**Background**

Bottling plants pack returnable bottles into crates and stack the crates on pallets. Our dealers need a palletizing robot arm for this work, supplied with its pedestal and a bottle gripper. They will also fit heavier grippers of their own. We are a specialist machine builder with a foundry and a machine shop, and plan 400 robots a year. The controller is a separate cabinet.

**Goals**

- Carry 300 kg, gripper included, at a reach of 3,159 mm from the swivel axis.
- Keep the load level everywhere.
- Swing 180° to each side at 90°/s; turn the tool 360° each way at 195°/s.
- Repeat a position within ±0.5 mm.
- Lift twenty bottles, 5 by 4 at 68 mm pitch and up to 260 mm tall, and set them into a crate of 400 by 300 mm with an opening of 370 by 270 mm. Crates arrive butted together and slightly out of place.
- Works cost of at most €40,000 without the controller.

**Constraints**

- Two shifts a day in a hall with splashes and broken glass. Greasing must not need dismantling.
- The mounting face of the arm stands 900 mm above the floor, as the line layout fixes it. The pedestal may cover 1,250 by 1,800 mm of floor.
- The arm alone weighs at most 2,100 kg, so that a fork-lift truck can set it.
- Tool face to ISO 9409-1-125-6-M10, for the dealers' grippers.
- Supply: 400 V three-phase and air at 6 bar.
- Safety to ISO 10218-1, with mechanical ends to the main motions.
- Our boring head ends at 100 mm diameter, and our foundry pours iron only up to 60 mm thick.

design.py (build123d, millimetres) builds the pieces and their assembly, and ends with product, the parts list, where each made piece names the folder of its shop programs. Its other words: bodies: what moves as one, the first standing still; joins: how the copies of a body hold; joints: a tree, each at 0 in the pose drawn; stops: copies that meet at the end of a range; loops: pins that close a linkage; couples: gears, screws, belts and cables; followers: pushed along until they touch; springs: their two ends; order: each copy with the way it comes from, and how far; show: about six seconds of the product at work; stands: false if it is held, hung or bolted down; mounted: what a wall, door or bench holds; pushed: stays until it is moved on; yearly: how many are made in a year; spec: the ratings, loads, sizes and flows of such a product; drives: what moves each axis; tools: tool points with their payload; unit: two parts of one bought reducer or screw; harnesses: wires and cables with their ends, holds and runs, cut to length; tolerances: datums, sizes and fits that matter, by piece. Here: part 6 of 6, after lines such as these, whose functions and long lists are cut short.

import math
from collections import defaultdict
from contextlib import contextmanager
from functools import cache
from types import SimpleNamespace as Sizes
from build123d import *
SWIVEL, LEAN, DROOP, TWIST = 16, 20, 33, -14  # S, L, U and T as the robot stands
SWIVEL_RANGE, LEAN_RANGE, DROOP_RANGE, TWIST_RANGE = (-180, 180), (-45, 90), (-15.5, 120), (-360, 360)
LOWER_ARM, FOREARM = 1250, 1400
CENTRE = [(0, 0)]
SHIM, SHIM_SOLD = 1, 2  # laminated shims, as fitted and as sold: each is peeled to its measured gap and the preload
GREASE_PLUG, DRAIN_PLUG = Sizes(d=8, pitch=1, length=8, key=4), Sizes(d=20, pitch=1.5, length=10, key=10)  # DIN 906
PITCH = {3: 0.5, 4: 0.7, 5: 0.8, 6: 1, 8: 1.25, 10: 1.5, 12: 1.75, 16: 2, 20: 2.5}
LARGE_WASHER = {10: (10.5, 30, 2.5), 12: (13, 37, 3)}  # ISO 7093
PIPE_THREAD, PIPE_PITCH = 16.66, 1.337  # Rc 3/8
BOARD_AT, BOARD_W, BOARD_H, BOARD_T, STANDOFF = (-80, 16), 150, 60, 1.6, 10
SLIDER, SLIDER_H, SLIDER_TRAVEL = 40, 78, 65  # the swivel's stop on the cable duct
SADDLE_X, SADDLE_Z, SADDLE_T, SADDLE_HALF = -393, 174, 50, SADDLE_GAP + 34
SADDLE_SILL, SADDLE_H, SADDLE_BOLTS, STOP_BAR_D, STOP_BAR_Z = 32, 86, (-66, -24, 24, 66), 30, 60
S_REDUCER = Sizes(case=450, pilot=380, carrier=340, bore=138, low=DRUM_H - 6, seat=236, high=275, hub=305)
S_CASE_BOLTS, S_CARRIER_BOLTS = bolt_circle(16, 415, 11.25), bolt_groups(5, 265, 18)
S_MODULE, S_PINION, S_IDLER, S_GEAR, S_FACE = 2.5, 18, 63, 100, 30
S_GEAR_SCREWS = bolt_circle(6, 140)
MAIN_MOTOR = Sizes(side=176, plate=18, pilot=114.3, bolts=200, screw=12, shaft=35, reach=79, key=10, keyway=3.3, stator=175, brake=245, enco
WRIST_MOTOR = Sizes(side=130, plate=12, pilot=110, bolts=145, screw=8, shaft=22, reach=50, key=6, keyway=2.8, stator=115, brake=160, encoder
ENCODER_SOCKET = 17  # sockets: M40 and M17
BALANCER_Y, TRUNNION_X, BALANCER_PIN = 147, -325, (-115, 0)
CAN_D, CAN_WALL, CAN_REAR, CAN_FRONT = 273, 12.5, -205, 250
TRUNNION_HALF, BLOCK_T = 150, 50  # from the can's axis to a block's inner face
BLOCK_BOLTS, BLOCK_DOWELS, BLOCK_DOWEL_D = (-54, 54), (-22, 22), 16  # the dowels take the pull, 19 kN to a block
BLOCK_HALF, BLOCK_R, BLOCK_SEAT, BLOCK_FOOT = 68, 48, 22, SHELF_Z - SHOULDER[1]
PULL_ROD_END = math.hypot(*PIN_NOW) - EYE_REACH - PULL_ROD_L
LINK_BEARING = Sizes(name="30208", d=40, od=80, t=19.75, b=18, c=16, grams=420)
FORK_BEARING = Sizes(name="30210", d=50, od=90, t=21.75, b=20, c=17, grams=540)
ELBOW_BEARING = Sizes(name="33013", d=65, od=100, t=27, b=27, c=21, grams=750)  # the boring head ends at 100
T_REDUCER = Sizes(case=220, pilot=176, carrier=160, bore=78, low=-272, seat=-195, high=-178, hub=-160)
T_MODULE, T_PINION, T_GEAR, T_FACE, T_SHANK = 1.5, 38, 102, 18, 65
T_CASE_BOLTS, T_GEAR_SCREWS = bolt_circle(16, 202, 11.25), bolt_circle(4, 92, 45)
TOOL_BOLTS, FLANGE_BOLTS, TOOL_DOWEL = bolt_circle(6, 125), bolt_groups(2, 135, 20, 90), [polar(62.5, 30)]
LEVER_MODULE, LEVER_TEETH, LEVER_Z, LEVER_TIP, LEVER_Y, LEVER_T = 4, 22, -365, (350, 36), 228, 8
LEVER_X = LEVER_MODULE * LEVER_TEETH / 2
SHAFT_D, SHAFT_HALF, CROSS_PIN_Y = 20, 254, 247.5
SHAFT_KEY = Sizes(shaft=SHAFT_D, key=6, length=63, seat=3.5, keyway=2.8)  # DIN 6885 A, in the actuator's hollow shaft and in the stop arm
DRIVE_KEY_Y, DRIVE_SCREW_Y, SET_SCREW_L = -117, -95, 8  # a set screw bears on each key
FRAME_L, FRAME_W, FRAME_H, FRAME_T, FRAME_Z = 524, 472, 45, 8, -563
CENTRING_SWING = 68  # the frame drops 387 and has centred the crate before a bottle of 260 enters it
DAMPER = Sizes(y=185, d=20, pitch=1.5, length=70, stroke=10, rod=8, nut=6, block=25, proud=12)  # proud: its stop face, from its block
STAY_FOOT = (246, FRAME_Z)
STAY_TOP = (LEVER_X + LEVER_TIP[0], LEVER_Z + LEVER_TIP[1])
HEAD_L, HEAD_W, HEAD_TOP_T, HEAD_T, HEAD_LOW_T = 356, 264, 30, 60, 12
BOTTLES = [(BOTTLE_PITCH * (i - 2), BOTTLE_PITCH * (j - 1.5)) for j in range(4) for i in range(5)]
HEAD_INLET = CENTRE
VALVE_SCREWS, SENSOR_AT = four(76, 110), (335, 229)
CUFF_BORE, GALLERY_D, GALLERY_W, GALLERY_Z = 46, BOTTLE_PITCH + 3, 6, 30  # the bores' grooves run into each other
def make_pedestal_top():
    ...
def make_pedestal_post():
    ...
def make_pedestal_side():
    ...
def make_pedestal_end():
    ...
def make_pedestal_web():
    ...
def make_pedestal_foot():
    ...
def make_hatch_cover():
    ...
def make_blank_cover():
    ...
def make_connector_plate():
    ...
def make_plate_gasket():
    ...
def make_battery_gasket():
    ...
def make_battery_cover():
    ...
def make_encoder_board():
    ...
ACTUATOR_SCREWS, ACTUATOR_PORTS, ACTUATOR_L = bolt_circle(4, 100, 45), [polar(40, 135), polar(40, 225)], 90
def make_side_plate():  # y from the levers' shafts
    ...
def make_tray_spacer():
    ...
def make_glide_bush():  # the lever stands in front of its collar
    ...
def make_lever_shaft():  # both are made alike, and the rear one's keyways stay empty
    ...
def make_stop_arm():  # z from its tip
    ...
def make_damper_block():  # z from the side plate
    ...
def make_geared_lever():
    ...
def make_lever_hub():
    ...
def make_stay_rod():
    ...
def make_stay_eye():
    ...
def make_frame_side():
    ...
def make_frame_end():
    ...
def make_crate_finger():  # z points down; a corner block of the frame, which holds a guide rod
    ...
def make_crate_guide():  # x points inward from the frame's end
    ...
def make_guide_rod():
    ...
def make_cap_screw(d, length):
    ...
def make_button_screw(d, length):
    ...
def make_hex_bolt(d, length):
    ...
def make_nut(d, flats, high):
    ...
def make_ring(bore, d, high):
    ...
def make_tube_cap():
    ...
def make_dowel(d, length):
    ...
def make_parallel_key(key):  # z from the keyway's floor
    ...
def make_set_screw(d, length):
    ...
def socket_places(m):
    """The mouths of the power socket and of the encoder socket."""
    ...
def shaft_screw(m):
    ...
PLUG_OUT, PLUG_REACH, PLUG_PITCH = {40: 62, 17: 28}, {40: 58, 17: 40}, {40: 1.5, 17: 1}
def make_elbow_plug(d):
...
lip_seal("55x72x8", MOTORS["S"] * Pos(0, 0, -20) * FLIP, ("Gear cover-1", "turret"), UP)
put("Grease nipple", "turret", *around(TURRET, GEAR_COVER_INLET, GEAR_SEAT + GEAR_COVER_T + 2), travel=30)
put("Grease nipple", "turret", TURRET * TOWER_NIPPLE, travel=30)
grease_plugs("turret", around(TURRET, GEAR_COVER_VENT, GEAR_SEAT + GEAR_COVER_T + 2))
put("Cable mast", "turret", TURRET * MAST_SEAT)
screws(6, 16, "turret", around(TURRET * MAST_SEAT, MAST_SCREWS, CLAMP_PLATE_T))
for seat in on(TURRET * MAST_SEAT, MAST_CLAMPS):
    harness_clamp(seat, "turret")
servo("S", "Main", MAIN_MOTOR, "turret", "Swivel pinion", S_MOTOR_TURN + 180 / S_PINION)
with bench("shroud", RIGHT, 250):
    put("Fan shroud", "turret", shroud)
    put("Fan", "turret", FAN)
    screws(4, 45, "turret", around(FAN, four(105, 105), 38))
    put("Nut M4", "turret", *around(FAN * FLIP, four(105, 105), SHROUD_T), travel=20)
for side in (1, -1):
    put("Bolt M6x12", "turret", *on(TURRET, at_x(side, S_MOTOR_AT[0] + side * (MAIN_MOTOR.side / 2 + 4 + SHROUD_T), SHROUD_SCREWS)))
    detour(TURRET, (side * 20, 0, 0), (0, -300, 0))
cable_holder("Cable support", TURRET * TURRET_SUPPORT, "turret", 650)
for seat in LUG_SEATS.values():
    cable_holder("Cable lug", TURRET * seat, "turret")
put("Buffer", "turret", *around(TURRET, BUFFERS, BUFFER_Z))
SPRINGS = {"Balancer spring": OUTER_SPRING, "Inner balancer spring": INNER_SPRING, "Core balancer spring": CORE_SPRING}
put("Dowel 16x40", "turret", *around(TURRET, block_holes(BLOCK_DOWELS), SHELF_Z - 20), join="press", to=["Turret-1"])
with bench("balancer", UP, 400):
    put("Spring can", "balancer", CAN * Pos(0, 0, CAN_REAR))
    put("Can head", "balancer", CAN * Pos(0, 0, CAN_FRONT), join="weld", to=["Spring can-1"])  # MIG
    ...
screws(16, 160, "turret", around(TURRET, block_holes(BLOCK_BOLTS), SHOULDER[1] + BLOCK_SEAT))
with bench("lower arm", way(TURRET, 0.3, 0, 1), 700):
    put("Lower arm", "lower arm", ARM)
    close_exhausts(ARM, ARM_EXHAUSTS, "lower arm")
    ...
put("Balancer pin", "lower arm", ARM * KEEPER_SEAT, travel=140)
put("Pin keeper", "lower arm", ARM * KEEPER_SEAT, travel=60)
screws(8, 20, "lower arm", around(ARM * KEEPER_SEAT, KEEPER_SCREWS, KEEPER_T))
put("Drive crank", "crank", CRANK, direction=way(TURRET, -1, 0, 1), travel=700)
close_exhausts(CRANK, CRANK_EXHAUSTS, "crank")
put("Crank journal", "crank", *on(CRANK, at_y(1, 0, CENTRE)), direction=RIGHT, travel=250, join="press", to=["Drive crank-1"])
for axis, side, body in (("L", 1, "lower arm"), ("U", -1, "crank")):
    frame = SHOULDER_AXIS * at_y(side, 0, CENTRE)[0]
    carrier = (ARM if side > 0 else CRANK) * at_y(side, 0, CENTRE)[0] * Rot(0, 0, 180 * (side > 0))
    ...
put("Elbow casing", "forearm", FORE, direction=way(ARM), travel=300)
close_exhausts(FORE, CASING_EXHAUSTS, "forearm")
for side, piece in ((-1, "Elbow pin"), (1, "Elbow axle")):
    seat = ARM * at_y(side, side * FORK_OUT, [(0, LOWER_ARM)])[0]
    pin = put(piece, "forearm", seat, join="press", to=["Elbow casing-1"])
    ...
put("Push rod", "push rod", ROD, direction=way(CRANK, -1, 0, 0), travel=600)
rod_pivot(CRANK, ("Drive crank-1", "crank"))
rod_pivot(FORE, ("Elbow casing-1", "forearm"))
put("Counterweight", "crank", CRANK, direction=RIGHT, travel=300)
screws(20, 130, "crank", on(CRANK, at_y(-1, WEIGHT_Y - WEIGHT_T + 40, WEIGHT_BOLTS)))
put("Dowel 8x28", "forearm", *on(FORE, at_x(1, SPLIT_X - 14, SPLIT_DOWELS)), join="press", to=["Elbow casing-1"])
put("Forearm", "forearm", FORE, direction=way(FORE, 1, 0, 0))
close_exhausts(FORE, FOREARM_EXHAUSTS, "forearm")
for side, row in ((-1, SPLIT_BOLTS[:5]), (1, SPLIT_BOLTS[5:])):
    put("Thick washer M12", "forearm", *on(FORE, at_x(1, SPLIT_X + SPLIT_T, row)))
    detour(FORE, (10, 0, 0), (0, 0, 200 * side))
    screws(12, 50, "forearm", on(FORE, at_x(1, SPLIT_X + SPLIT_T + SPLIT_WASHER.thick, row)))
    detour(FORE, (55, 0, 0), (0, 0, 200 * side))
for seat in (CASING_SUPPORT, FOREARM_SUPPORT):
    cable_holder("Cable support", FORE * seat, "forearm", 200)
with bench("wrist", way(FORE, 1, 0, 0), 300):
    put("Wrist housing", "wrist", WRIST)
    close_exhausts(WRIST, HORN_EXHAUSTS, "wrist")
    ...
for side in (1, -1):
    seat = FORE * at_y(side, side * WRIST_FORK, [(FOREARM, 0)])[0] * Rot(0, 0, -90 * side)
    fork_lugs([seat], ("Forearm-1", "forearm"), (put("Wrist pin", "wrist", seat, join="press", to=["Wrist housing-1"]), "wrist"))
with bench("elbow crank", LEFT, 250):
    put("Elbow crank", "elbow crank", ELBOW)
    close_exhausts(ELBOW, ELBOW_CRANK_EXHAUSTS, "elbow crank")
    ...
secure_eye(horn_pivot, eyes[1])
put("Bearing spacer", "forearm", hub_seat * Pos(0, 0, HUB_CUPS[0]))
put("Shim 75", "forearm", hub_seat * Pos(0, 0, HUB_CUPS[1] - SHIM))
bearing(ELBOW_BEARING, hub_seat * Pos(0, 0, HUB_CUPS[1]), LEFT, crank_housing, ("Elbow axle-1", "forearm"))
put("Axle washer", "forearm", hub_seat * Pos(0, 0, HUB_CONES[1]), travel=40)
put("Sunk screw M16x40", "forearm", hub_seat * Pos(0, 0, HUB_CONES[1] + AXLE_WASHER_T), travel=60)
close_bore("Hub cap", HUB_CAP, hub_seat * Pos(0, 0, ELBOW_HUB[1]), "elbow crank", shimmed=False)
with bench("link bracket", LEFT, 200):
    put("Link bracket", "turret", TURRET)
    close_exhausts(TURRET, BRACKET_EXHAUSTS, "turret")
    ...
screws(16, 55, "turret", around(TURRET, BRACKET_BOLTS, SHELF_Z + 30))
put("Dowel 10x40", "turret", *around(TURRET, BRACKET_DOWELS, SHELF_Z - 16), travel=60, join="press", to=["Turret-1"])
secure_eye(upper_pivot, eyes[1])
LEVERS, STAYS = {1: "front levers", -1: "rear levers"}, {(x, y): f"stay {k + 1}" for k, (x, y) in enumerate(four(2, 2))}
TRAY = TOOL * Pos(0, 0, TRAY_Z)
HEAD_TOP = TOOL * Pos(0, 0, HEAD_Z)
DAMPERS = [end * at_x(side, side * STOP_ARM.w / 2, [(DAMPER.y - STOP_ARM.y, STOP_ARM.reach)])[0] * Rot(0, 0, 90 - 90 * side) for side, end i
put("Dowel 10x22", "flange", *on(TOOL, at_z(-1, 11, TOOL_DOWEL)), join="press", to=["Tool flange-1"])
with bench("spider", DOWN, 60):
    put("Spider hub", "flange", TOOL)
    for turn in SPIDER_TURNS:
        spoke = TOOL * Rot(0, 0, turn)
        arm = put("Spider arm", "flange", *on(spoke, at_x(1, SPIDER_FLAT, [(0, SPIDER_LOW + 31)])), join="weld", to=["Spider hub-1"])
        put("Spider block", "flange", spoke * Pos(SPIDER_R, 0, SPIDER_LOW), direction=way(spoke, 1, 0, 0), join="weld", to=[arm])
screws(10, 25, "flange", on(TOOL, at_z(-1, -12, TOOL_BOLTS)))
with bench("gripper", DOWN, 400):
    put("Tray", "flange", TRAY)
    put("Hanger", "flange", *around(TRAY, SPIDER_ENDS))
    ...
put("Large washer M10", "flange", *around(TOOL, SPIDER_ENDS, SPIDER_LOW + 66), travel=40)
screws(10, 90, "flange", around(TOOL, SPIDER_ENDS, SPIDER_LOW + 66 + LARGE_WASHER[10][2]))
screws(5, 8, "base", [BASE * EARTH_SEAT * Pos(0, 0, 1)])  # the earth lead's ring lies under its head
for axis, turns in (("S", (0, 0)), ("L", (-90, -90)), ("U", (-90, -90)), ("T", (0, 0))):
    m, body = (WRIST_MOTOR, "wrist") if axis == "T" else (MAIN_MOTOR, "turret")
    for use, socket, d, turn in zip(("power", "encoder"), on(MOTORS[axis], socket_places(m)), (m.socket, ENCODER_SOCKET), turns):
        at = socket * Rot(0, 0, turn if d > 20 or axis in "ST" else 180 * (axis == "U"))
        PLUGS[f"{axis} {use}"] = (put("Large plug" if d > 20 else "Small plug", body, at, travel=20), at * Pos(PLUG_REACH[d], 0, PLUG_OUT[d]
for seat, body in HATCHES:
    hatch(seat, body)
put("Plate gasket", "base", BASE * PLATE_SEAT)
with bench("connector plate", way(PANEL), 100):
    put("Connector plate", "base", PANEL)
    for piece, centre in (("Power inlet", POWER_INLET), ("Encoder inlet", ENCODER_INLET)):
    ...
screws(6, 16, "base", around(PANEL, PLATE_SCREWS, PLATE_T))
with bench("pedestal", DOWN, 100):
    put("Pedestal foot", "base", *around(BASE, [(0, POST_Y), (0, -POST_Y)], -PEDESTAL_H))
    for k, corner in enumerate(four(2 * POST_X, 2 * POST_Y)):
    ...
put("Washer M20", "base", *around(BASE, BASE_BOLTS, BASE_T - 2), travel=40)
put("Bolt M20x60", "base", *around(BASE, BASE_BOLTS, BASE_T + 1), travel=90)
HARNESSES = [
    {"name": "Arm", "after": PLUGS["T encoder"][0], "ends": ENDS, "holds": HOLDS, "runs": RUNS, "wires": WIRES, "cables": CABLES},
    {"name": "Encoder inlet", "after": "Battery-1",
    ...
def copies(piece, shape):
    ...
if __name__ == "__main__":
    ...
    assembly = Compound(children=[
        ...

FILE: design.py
        *copies("Screw M10x75", make_cap_screw(10, 75)),  # Screw M10x75
        *copies("Side plate", make_side_plate()),  # Side plate
        *copies("Tray spacer", make_tray_spacer()),  # Tray spacer
        *copies("Glide bush", make_glide_bush()),  # Glide bush
        *copies("Actuator body", make_actuator_body()),  # Actuator body
        *copies("Actuator shaft", make_actuator_shaft()),  # Actuator shaft
        *copies("Throttle valve", make_throttle()),  # Throttle valve
        *copies("Damper block", make_damper_block()),  # Damper block
        *copies("Damper body", make_damper_body()),  # Damper body
        *copies("Damper plunger", make_damper_plunger()),  # Damper plunger
        *copies("Damper nut", make_nut(DAMPER.d, 24, DAMPER.nut)),  # Damper nut
        *copies("Stop arm", make_stop_arm()),  # Stop arm

        *copies("Screw M8x25", make_cap_screw(8, 25)),  # Screw M8x25
        *copies("Lever shaft", make_lever_shaft()),  # Lever shaft
        *copies("Parallel key 6x6x63", make_parallel_key(SHAFT_KEY)),  # Parallel key 6x6x63
        *copies("Set screw M6x8", make_set_screw(6, SET_SCREW_L)),  # Set screw M6x8
        *copies("Geared lever", make_geared_lever()),  # Geared lever
        *copies("Lever hub", make_lever_hub()),  # Lever hub
        *copies("Screw M5x12", make_cap_screw(5, 12)),  # Screw M5x12
        *copies("Spring pin 6x40", make_dowel(6, 40)),  # Spring pin 6x40
        *copies("Large washer M12", make_ring(*LARGE_WASHER[12])),  # Large washer M12
        *copies("Bolt M12x25", make_hex_bolt(12, 25)),  # Bolt M12x25
        *copies("Frame side", make_frame_side()),  # Frame side
        *copies("Frame end", make_frame_end()),  # Frame end
        *copies("Crate guide", make_crate_guide()),  # Crate guide
        *copies("Crate finger", make_crate_finger()),  # Crate finger
        *copies("Guide rod", make_guide_rod()),  # Guide rod
        *copies("Tube cap", make_tube_cap()),  # Tube cap
        *copies("Stay rod", make_stay_rod()),  # Stay rod
        *copies("Stay eye", make_stay_eye()),  # Stay eye
        *copies("Shoulder screw", make_shoulder_screw()),  # Shoulder screw
        *copies("Large washer M10", make_ring(*LARGE_WASHER[10])),  # Large washer M10
        *copies("Screw M10x90", make_cap_screw(10, 90)),  # Screw M10x90
        *copies("Screw M5x8", make_cap_screw(5, 8)),  # Screw M5x8
        *copies("Large plug", make_elbow_plug(40)),  # Large plug
        *copies("Small plug", make_elbow_plug(17)),  # Small plug
        *copies("Hatch cover", make_hatch_cover()),  # Hatch cover
        *copies("Button screw M6x12", make_button_screw(6, 12)),  # Button screw M6x12
        *copies("Plate gasket", make_plate_gasket()),  # Plate gasket
        *copies("Connector plate", make_connector_plate()),  # Connector plate
        *copies("Power inlet", make_inlet(sum(POWER_MODULES.values(), []))),  # Power inlet
        *copies("Screw M4x8", make_cap_screw(4, 8)),  # Screw M4x8
        *copies("Encoder inlet", make_inlet([pin for slot in range(1, 5) for pin in module_pins(slot, 4, 3)])),  # Encoder inlet
        *copies("User inlet", make_user_inlet()),  # User inlet
        *copies("Air bulkhead", make_air_bulkhead()),  # Air bulkhead
        *copies("Pipe plug", make_pipe_plug()),  # Pipe plug
        *copies("Hose fitting", make_hose_fitting()),  # Hose fitting
        *copies("Blank cover", make_blank_cover()),  # Blank cover
        *copies("Screw M4x6", make_cap_screw(4, 6)),  # Screw M4x6
        *copies("Panel nut", make_nut(20, 24, 5)),  # Panel nut
        *copies("Standoff", make_standoff()),  # Standoff
        *copies("Encoder board", make_encoder_board()),  # Encoder board
        *copies("Screw M3x6", make_cap_screw(3, 6)),  # Screw M3x6
        *copies("Battery gasket", make_battery_gasket()),  # Battery gasket
        *copies("Battery cover", make_battery_cover()),  # Battery cover
        *copies("Battery", make_battery()),  # Battery
        *copies("Pedestal foot", make_pedestal_foot()),  # Pedestal foot
        *copies("Pedestal post", make_pedestal_post()),  # Pedestal post
        *copies("Pedestal end", make_pedestal_end()),  # Pedestal end
        *copies("Pedestal side", make_pedestal_side()),  # Pedestal side
        *copies("Pedestal web", make_pedestal_web()),  # Pedestal web
        *copies("Pedestal top", make_pedestal_top()),  # Pedestal top
        *copies("Washer M20", make_ring(21, 37, 3)),  # Washer M20
        *copies("Bolt M20x60", make_hex_bolt(20, 60)),  # Bolt M20x60
    ])


# ================================================================ product
def made(material, finish, *names):
    return {name: {"folder": name.lower().replace(" ", "_"), "material": material, "finish": finish} for name in names}


def unit(name, material, finish, grams, threads=()):
    return {"bought": name, "material": material, "finish": finish, "grams": grams, **({"threads": list(threads)} if threads else {})}


def thread(d, points, start, end, male=False, pitch=None):
    return [{"male": male, "d": d, "pitch": pitch or PITCH[d], "from": [*p, start], "to": [*p, end]} for p in points]


def motor_threads(m):
    sockets = {part: [{"male": True, "d": d, "pitch": PLUG_PITCH[d], "from": point(at), "to": point(at, 0, 0, -8)}]
               for part, d, at in zip(("brake", "encoder"), (m.socket, ENCODER_SOCKET), socket_places(m))}
    return {"rotor": thread(shaft_screw(m), CENTRE, -m.reach, 20 - m.reach), **sockets}


def hinge(name, parent, child, frame, axis=(0, 1, 0), **more):
    return {"name": name, "type": "hinge", "on": parent, "moves": child, "at": point(frame), "axis": way(frame, *axis), **more}


def pin_loop(first, second, frame):
    return {"between": [first, second], "at": point(frame), "axis": way(frame, 0, 1, 0)}


def from_pose(limits, now):
    return [limit - now for limit in limits]


BLUE, GREY = "#1c66c9 paint", "#4a4644 paint"
MAIN_SERVO = "AC servo motor 5.5 kW 400 V, 35 N m rated, 88 peak, 3000 rpm, with 24 V spring brake and absolute encoder"
WRIST_SERVO = "AC servo motor 1.3 kW 400 V, 8.3 N m rated, 23 peak, 3000 rpm, with 24 V spring brake and absolute encoder"
S_RATIO, ARM_RATIO, T_RATIO = 36, 164, 34
SWIVEL_UNIT = f"hollow cycloidal reducer size 320, with main bearings and output seal, ratio {S_RATIO}, 3136 N m"
SHOULDER_UNIT = f"cycloidal reducer size 500, with main bearings, output seal and input gear, ratio {ARM_RATIO}, 4900 N m"
WRIST_UNIT = f"hollow cycloidal reducer size 50, with main bearings and output seal, ratio {T_RATIO}, 490 N m"
ROTARY = "pneumatic double-vane rotary actuator, size 100, hollow shaft 20 with keyway, settable end stops, 85 N m at 6 bar"
SHOCK_ABSORBER = "hydraulic shock absorber M20x1.5, 10 mm stroke, 25 J, self-compensating, with return spring and fixed stop"
SEALS = [(40, 62, 7), (50, 72, 8), (55, 72, 8), (60, 80, 8), (65, 85, 8), (70, 90, 10), (75, 90, 8), (75, 100, 10), (80, 100, 10), (100, 120, 12)]

product = {
    "name": "Four-axis palletizing robot, 300 kg, with pedestal and bottle gripper",
    "yearly": 400,
    "pieces": {
        **made("mild steel S235", GREY, "Pedestal top", "Pedestal post", "Pedestal side", "Pedestal end", "Pedestal web", "Pedestal foot"),
        **made("cast iron", BLUE, "Base", "Gear cover", "Motor adapter"),
        **made("cast steel", BLUE, "Counterweight"),
        **made("ductile iron", BLUE, "Turret", "Lower arm", "Drive crank", "Push rod", "Elbow casing", "Elbow crank", "Link bracket"),
        **made("aluminium A356", BLUE, "Forearm", "Wrist housing"),
        **made("structural steel S355", BLUE, "Link eye", "Rear link tube", "Front link tube", "Spring can", "Can head", "Can lid", "Trunnion", "Trunnion block", "Rod guide", "Pull rod eye",
               "Swivel dog", "Stop slider", "Crank stop", "Link cap", "Fork cap", "Hub cap", "Elbow cap", "Elbow seal cap", "End washer"),
        **made("alloy steel 42CrMo4", "ground steel", "Link pin", "Rod pin", "Seal sleeve", "Wrist pin", "Elbow pin", "Elbow axle", "Axle sleeve", "Idler pin", "Balancer pin", "Crank journal"),
        **made("steel C45", "blackened steel", "Bearing spacer", "Axle washer", "Swivel sleeve", "Wrist sleeve", "Spring plate"),
        **made("alloy steel 42CrMo4", "blackened steel", "Stop bar"),
        **made("alloy steel 42CrMo4", BLUE, "Stop saddle"),
        **made("aluminium 5052-H32", BLUE, "Crush tube"),
        **made("steel C45", "brass", "Tool flange"),  # yellow zinc plating
        **made("case-hardening steel 16MnCr5", "ground steel", "Swivel gear", "Idler gear", "Swivel pinion", "Wrist gear", "Wrist pinion"),
        **made("hardened shaft steel", "ground steel", "Pull rod"),
        **made("spring steel", "blackened steel", *SPRINGS),
        **made("phosphor bronze", "bronze", "Bronze bush"),
        **made("steel DC01", BLUE, "Hatch cover", "Blank cover", "Battery cover", "Cable support", "Cable lug", "Outlet bracket"),
        **made("mild steel S235", BLUE, "Connector plate", "Cable mast", "Clamp bracket", "Pin keeper"),
        **made("steel DC01", "black paint", "Fan shroud"),
        **made("rubber NBR", "black rubber", "Plate gasket", "Battery gasket"),
        **made("FR4", "green plastic", "Encoder board"),
        **made("stainless steel 304", "stainless steel", "Spider hub", "Spider arm", "Spider block", "Hanger", "Tray", "Side plate", "Tray spacer", "Lever shaft",
               "Stay rod", "Stay eye", "Frame side", "Frame end", "Crate finger", "Crate guide", "Guide rod", "Lever hub", "Stop arm", "Damper block"),
        **made("case-hardening steel 16MnCr5", "nickel", "Geared lever"),
        **made("aluminium 6061-T6", "aluminium", "Head beam"),
        **made("acetal (POM)", "white plastic", "Glide bush", "Guide bush"),
        **made("aluminium 6061-T6", "black anodised", "Head top"),
        **made("acetal (POM)", "black plastic", "Head mouth", "Sleeve liner"),
        **made("acetal (POM)", "#e03a34 plastic", "Head block"),
        **{f"Screw M{d}x{length}": {"bought": f"ISO4762 M{d}x{length}"} for d, length in sorted(SCREWS)},
        **{f"Sunk screw {size}": {"bought": f"ISO10642 {size}"} for size in ("M8x30", "M10x30")},
        "Sunk screw M16x40": unit("countersunk socket screw M16 x 40, class 10.9", "alloy steel 42CrMo4", "blackened steel", 75, thread(16, CENTRE, -10, -40, True)),
        **{f"Bolt {size}": {"bought": f"ISO4017 {size}"} for size in ("M6x12", "M12x25", "M20x60")},
        "Washer M20": {"bought": "ISO7089 M20"},
        **{f"Large washer M{d}": unit(f"large washer ISO 7093 M{d}, stainless", "stainless steel", "stainless steel", grams) for d, grams in ((10, 12), (12, 22))},
        **{f"Dowel {size}": {"bought": f"ISO2338 {size}"} for size in ("8x28", "10x22", "10x40", "16x40")},
        "Hardened dowel 20x40": unit("hardened dowel pin 20 m6 x 40, steel, ISO 8734", "bearing steel 100Cr6", "ground steel", 98),
        "Thick washer M12": unit("washer DIN 7349 13 x 30 x 6, hardened to 300 HV", "steel C45", "zinc steel", 27),
        "Circlip 72": unit("bore circlip DIN 472 72 x 2.5, groove 75 x 2.65", "spring steel", "blackened steel", 20),
        **{name: unit(f"taper screw plug DIN906 M{p.d}x{p.pitch}, steel, hexagon socket {p.key}", "mild steel S235", "zinc steel", grams, thread(p.d, CENTRE, 0, -p.length, True, p.pitch))
           for name, p, grams in (("Grease plug", GREASE_PLUG, 2.5), ("Drain plug", DRAIN_PLUG, 20))},
        "Button screw M6x12": {"bought": "ISO7380 M6x12"},
        **{f"Nut M{d}": {"bought": f"ISO4032 M{d}"} for d in (4, 8)},
        "Bottle stop": {"bought": "ROD M8x110"},  # set to the bottle, and locked by its nut
        **{f"Shim {od}": unit(f"laminated shim ring {bore} x {od} x {SHIM_SOLD}, in layers of 0.025, peeled to about {SHIM}", "steel", "ground steel", round(od / 8)) for bore, od in ((65, 75), (69, 80), (79, 90), (89, 100))},
        "Stud M20x70": unit("stud DIN 976 M20 x 70, class 10.9, rolled thread", "alloy steel 42CrMo4", "blackened steel", 145, thread(20, CENTRE, 0, -70, True)),
        "Parallel key 6x6x63": unit("parallel key DIN6885 A 6 x 6 x 63, stainless", "stainless steel", "stainless steel", 17),
        "Set screw M6x8": {"bought": "ISO4026 M6x8"},
        "Spring pin 6x40": unit("spring pin ISO 8752 6 x 40", "stainless steel", "stainless steel", 6),
        "Shoulder screw": unit("shoulder screw 8 x 12, M6 x 7, hardened and nickel plated", "alloy steel 42CrMo4", "nickel", 11, thread(6, CENTRE, 0, -7, True)),
        **{f"Bearing 6205 {ring}": {"bought": "BEARING 6205"} for ring in ("inner", "outer")},
        **{f"{ring} {b.name}": unit(f"taper roller bearing {b.name}, {b.d} x {b.od} x {b.t}", "bearing steel 100Cr6", "ground steel", round(share * b.grams))
           for b in (LINK_BEARING, FORK_BEARING, ELBOW_BEARING) for ring, share in (("Cup", 0.33), ("Cone", 0.67))},
        **{f"Lip seal {d}x{od}x{w}": unit(f"rotary shaft seal {d} x {od} x {w}, type A, nbr", "rubber", "black rubber", round(0.7 * d)) for d, od, w in SEALS},
        "O-ring 275x3": unit("O-ring 275 x 3, NBR", "rubber", "black rubber", 8),
        "O-ring 10x2": unit("O-ring 10 x 2, NBR", "rubber", "black rubber", 0.2),
        "End cap": unit("sealing end cap 65 x 10, NBR on a steel shell", "rubber", "black rubber", 45),
        "Needle bearing": unit("needle roller bearing NK 55/25, 55 x 68 x 25", "bearing steel 100Cr6", "ground steel", 180),
        **{f"Arm bearing {ring}": unit("sealed spherical roller bearing BS2-2211-2RS, 55 x 100 x 31", "bearing steel 100Cr6", "ground steel", grams) for ring, grams in (("outer", 420), ("inner", 580))},
        **{f"Balancer bearing {ring}": unit("sealed spherical roller bearing BS2-2207-2RS, 35 x 72 x 28", "bearing steel 100Cr6", "ground steel", grams) for ring, grams in (("outer", 230), ("inner", 290))},
        "Wiper": unit("rod wiper seal 40 x 52 x 7/10, NBR in a steel case", "rubber", "black rubber", 20),
        "Stop buffer": unit("polyurethane buffer ring 46 x 15 for a 30 mm rod, 92 Shore A", "rubber", "black rubber", 17),
        "Stop pad": unit("polyurethane buffer pad 80 x 50 x 20, bonded to a steel plate with two holes", "rubber", "black rubber", 250),
        "Harness clamp": unit("two-part cable clamp DIN 3015, group 4, for 30 mm", "PP", "black plastic", 30),
        "User outlet": unit("panel socket M12, 8 pins, M20 mount", "brass", "nickel", 35, thread(20, CENTRE, 0, -14, True, 1.5)),
        "Pipe plug": unit("pipe plug DIN 906 R 3/8", "brass", "nickel", 13, thread(PIPE_THREAD, CENTRE, 14, 4, True, PIPE_PITCH)),
        "Hose fitting": unit("push-in pneumatic fitting R 3/8, 6 mm tube", "brass", "nickel", 28, thread(PIPE_THREAD, CENTRE, 14, 4, True, PIPE_PITCH)),
        **{f"{kind} motor {part}": unit(name, material, finish, round(share * grams), motor_threads(m).get(part, ()))
           for kind, m, name, grams in (("Main", MAIN_MOTOR, MAIN_SERVO, 32000), ("Wrist", WRIST_MOTOR, WRIST_SERVO, 10000))
           for part, material, finish, share in (("stator", "steel", "black paint", 0.56), ("rotor", "steel", "ground steel", 0.25), ("brake", "steel", "black paint", 0.17), ("encoder", "aluminium", "black paint", 0.02))},
        "Swivel reducer case": unit(SWIVEL_UNIT, "steel", BLUE, 28000),
        "Swivel reducer carrier": unit(SWIVEL_UNIT, "steel", "blackened steel", 52000, thread(16, S_CARRIER_BOLTS, S_REDUCER.low, S_REDUCER.low + 35)),
        "Swivel reducer input": unit(SWIVEL_UNIT, "steel", "ground steel", 3900, thread(8, S_GEAR_SCREWS, S_REDUCER.hub, S_REDUCER.hub - 13)),
        "Shoulder reducer case": unit(SHOULDER_UNIT, "steel", "blackened steel", 18000),
        "Shoulder reducer carrier": unit(SHOULDER_UNIT, "steel", "ground steel", 33000),
        "Shoulder reducer input": unit(SHOULDER_UNIT, "steel", "ground steel", 900),
        "Wrist reducer case": unit(WRIST_UNIT, "steel", BLUE, 7000),
        "Wrist reducer carrier": unit(WRIST_UNIT, "steel", "blackened steel", 8000, thread(10, FLANGE_BOLTS, T_REDUCER.low, T_REDUCER.low + 22)),
        "Wrist reducer input": unit(WRIST_UNIT, "steel", "ground steel", 1200, thread(6, T_GEAR_SCREWS, T_REDUCER.hub, T_REDUCER.hub - 13)),
        "Grease nipple": unit("grease nipple M6, DIN 71412 A, straight", "zinc steel", "zinc steel", 3, thread(6, CENTRE, -5.5, 0, True)),
        "Buffer": unit("polyurethane buffer 40 x 40 with M8 stud", "rubber", "#e8e4d0 plastic", 75, thread(8, CENTRE, 0, -20, True)),
        "Fan": unit("axial fan 120 x 38, 24 V 6 W, with finger guard", "PBT", "black plastic", 330),
        "Large plug": unit("angled motor plug M40, 8 pins, 630 V 70 A", "zinc", "black paint", 420, thread(40, CENTRE, -7, 0, False, PLUG_PITCH[40])),
        "Small plug": unit("angled plug M17, 9 pins, 630 V 14 A", "zinc", "black paint", 85, thread(17, CENTRE, -7, 0, False, PLUG_PITCH[17])),
        "Power inlet": unit("heavy-duty bulkhead connector 24 B, modular: three 4-pole 40 A 830 V modules, a 6-pole 16 A 500 V, a 12-pole 10 A and a blank", "aluminium", "dark grey paint", 340),
        "Encoder inlet": unit("heavy-duty bulkhead connector 24 B, signal modules, coded", "aluminium", "dark grey paint", 300),
        "User inlet": unit("circular panel connector, 8 pins, with cap, M20 mount", "aluminium", "dark grey paint", 70, thread(20, CENTRE, 0, -22, True, 1.5)),
        "Air bulkhead": unit("air bulkhead fitting M20x1.5, push-in for 6 mm tube", "brass", "nickel", 85, thread(20, CENTRE, 0, -24, True, 1.5) + thread(PIPE_THREAD, CENTRE, 14, 3, False, PIPE_PITCH)),
        "Panel nut": unit("panel nut M20x1.5", "brass", "nickel", 9, thread(20, CENTRE, 0, 5, False, 1.5)),
        "Standoff": unit("hexagon standoff M3 x 10, male-female, 3 mm stud", "brass", "nickel", 2, thread(3, CENTRE, 0, -3, True) + thread(3, CENTRE, STANDOFF, 3)),
        "Battery": unit("encoder backup battery 3.6 V, primary cell in a screw-down holder, with lead", "ABS", "black plastic", 32),
        "Actuator body": unit(ROTARY, "aluminium", "aluminium", 2400, thread(8, ACTUATOR_SCREWS, 0, 20) + thread(10, ACTUATOR_PORTS, ACTUATOR_L, ACTUATOR_L - 12)),
        "Actuator shaft": unit(ROTARY, "steel", "ground steel", 850,
                               [{"male": False, "d": 6, "pitch": PITCH[6], "from": point(ACTUATOR_SET_SCREW, 0, 0, 20), "to": point(ACTUATOR_SET_SCREW, 0, 0, SHAFT_D / 2 + SHAFT_KEY.keyway)}]),
        "Throttle valve": unit("one-way flow control valve, meter-out, M10, push-in for 6 mm tube", "brass", "nickel", 40, thread(10, CENTRE, 0, -10, True)),
        "Damper body": unit(SHOCK_ABSORBER, "steel", "nickel", 115, thread(DAMPER.d, CENTRE, 0, DAMPER.length - 8, True, DAMPER.pitch)),
        "Damper plunger": unit(SHOCK_ABSORBER, "steel", "ground steel", 20),
        "Damper nut": unit("lock nut M20x1.5, 24 across flats", "steel", "nickel", 9, thread(DAMPER.d, CENTRE, 0, DAMPER.nut, False, DAMPER.pitch)),
        "Valve block": unit("pneumatic valve terminal, a 5/2 solenoid valve and a latching 3/2 with set and reset coils, 24 V 2 W, 2 bar regulator, check valve and sensor input", "aluminium", "aluminium", 1500, thread(6, VALVE_SCREWS, 0, 14)),
        "Sensor": unit("photoelectric sensor 24 V with background suppression and lead, lens in its mounting face", "PBT", "black plastic", 70, thread(6, [(-12, 0), (12, 0)], 0, 14)),
        "Air fitting": unit("push-in pneumatic fitting M10, 6 mm tube", "brass", "nickel", 22, thread(10, CENTRE, 0, -10, True)),
        "Tube cap": unit("ribbed tube cap for 20 x 2 tube", "rubber", "grey plastic", 3),
        "Bottle cuff": unit("inflatable bottle-neck gripping cuff for a bore of 46 x 60, NBR, steel rings in its collars", "rubber", "black rubber", 35),
    },
    "bodies": {body: copies for body, copies in BODIES.items() if body},
    # Dowels (m6), spring pins, taper plugs and seals are drawn at their holes' size, and are sold oversize
    # All screws and the balancer's stud take thread locker, and the gear cases' and caps' joint faces liquid gasket
    "joins": JOINS,
    "tolerances": {
        "together": [["Elbow casing", "Forearm"]],
        # Both dowels of a trunnion block take its pull, so neither runs in a slot: their holes are reamed in one clamping, and measured
        "Trunnion block": {"features": [{"at": [x, BLOCK_FOOT + 5, BLOCK_T / 2], "d": BLOCK_DOWEL_D, "size": "H7", "position": 0.02} for x in BLOCK_DOWELS]},
    },
    "joints": [
        hinge("S", "base", "turret", TURRET * Pos(0, 0, S_REDUCER.seat), (0, 0, 1), range=from_pose(SWIVEL_RANGE, SWIVEL)),
        {"name": "stop slider", "type": "slide", "on": "base", "moves": "stop slider", "at": point(BASE, SADDLE_X, 0, SADDLE_Z + STOP_BAR_Z), "axis": way(BASE, 0, 1, 0),
         "range": [-SLIDER_TRAVEL, SLIDER_TRAVEL]},
        # The controller keeps the arms 30 to 170 degrees apart, so L and U reach their ends only together
        hinge("L", "turret", "lower arm", SHOULDER_AXIS * Pos(0, 250, 0), range=from_pose(LEAN_RANGE, LEAN), after={"U": 13 - DROOP}),
        hinge("U", "turret", "crank", SHOULDER_AXIS * Pos(0, -250, 0), range=from_pose(DROOP_RANGE, DROOP), after={"L": 62 - LEAN}),
        hinge("elbow", "lower arm", "forearm", ELBOW),
        hinge("push rod", "crank", "push rod", ROD),
        hinge("elbow crank", "forearm", "elbow crank", ELBOW * Pos(0, 240, 0)),
        hinge("rear link", "turret", "rear link", REAR_LINK * Pos(0, 70, 0)),
        hinge("wrist", "forearm", "wrist", WRIST),
        hinge("front link", "elbow crank", "front link", FRONT_LINK * Pos(0, 70, 0)),
        hinge("T", "wrist", "flange", SPINDLE * Pos(0, 0, -230), (0, 0, 1), range=from_pose(TWIST_RANGE, TWIST)),
        hinge("trunnions", "turret", "balancer", TRUNNIONS),
        {"name": "pull rod", "type": "slide", "on": "balancer", "moves": "pull rod", "at": point(CAN, 0, 0, CAN_FRONT + 20), "axis": way(CAN)},
        hinge("S gear", "turret", "S gear", centre_gear, (0, 0, 1)),
        hinge("S idler", "turret", "S idler", idler, (0, 0, 1)),
        hinge("T gear", "wrist", "T gear", wrist_gear, (0, 0, 1)),
        *[hinge(f"{axis} rotor", "wrist" if axis == "T" else "turret", f"{axis} rotor", at, (0, 0, 1)) for axis, at in MOTORS.items()],
        hinge("centring", "flange", LEVERS[1], TOOL * Pos(LEVER_X, 0, LEVER_Z), range=[0, CENTRING_SWING]),  # the throttles meter the exhaust to 90 degrees a second; a damper takes 14 J at each end
        *[{"name": f"plunger {k}", "type": "slide", "on": "flange", "moves": f"plunger {k}", "at": point(damper), "axis": way(damper * FLIP), "range": [-out, DAMPER.stroke - out]}
          for k, damper, out in zip((1, 2), DAMPERS, (0, DAMPER.stroke))],
        hinge("rear levers", "flange", LEVERS[-1], TOOL * Pos(-LEVER_X, 0, LEVER_Z)),
        {"name": "centring frame", "type": "slide", "on": "flange", "moves": "centring frame", "at": point(TRAY), "axis": DOWN},
        *[hinge(body, LEVERS[end], body, TOOL * Pos(end * STAY_TOP[0], side * (FRAME_W / 2 + 6), STAY_TOP[1])) for (end, side), body in STAYS.items()],
    ],
    "loops": [
        pin_loop("push rod", "forearm", ROD * Pos(0, 0, LOWER_ARM)),
        pin_loop("rear link", "elbow crank", REAR_LINK * Pos(LOWER_ARM, -70, 0)),
        pin_loop("front link", "wrist", FRONT_LINK * Pos(FOREARM, -70, 0)),
        pin_loop("pull rod", "lower arm", ARM * Pos(BALANCER_PIN[0], BALANCER_Y, 0)),
        *[pin_loop(body, "centring frame", TOOL * Pos(end * STAY_FOOT[0], side * (FRAME_W / 2 + 6), STAY_FOOT[1])) for (end, side), body in STAYS.items()],
    ],

    "couples": [
        {"follows": "S gear", "drive": "S", "ratio": S_RATIO, "between": ["Swivel reducer input-1", "Swivel reducer carrier-1"], "unit": True},
        {"follows": "S idler", "drive": "S gear", "ratio": -S_GEAR / S_IDLER, "between": ["Idler gear-1", "Swivel gear-1"]},
        {"follows": "S rotor", "drive": "S idler", "ratio": -S_IDLER / S_PINION, "between": ["Swivel pinion-1", "Idler gear-1"]},
        {"follows": "L rotor", "drive": "L", "ratio": ARM_RATIO, "between": ["Shoulder reducer input-1", "Shoulder reducer carrier-1"], "unit": True},
        {"follows": "U rotor", "drive": "U", "ratio": -ARM_RATIO, "between": ["Shoulder reducer input-2", "Shoulder reducer carrier-2"], "unit": True},
        {"follows": "T gear", "drive": "T", "ratio": -T_RATIO, "between": ["Wrist reducer input-1", "Wrist reducer carrier-1"], "unit": True},
        {"follows": "T rotor", "drive": "T gear", "ratio": -T_GEAR / T_PINION, "between": ["Wrist pinion-1", "Wrist gear-1"]},
        {"follows": "rear levers", "drive": "centring", "ratio": -1, "between": ["Geared lever-3", "Geared lever-1"]},
    ],
    "followers": [{"joint": "stop slider", "between": ["Stop slider-1", "Swivel dog-1"], "pushed": True},
                  *[{"joint": f"plunger {k}", "between": [f"Damper plunger-{k}", "Stop arm-1"], "toward": 1} for k in (1, 2)]],
    "stops": [{"joint": "centring", "at": at, "between": ["Stop arm-1", f"Damper body-{k}"]} for k, at in enumerate((0, CENTRING_SWING), 1)],
    "springs": [{"copy": f"{piece}-1", "from": ["pull rod", point(CAN, 0, 0, PULL_ROD_END + size.seat)], "to": ["balancer", point(CAN, 0, 0, CAN_FRONT - 10)]} for piece, size in SPRINGS.items()],
    # With 300 kg, L holds 8100 N m at most, or 4300 with the balancer, and U holds 3500; the rest of the peak is for speeding up.
    "drives": [
        {"joint": "S", "by": ["Main motor stator-1", "Main motor rotor-1"], "rated": 3136, "peak": 7840, "speed": 90, "brake": True},
        {"joint": "L", "by": ["Main motor stator-2", "Main motor rotor-2"], "rated": 4880, "peak": 12250, "speed": 100, "brake": True},
        {"joint": "U", "by": ["Main motor stator-3", "Main motor rotor-3"], "rated": 4880, "peak": 12250, "speed": 110, "brake": True},
        {"joint": "T", "by": ["Wrist motor stator-1", "Wrist motor rotor-1"], "rated": 490, "peak": 1225, "speed": 195, "brake": True},
        {"joint": "centring", "by": ["Actuator body-1", "Actuator shaft-1"], "rated": 85, "peak": 85, "speed": 90},
    ],
    "tools": [{"on": "Tool flange-1", "at": point(TOOL), "payload_kg": 300}],  # the rating includes the gripper
    "harnesses": HARNESSES,
    "order": STEPS[0],
    "show": [
        {"move": {"L": 4, "U": 6}, "seconds": 0.6},
        {"move": {"L": -22, "U": -30}, "seconds": 1},
        {"move": {"S": 70, "T": 90}, "seconds": 1.3},
        {"move": {"L": 30, "U": 22, "centring": CENTRING_SWING}, "seconds": 1.3},
        {"move": {"L": -10, "U": -15, "centring": 0}, "seconds": 0.9},
        {"move": {"S": 0, "L": 0, "U": 0, "T": 0}, "seconds": 1.3},
    ],
    "stands": False,
    "mounted": ["Pedestal foot-1", "Pedestal foot-2"],
    "spec": {
        "grams": (1820 + 600 + 80) * 1000,
        "loads": [{"on": "Tool flange-1", "newtons": 2950, "way": DOWN, "at": point(TOOL)}, {"in": "Head block-1", "bar": 2}],
        "flows": [{"of": "air", "bar": 2, "in": point(HEAD_TOP, *HEAD_INLET[0], -20), "out": point(HEAD_TOP * Pos(*BOTTLES[0]), 0, 28, GALLERY_Z + GALLERY_W / 2 - HEAD_T - HEAD_TOP_T), "bore": 4}],
    },
}
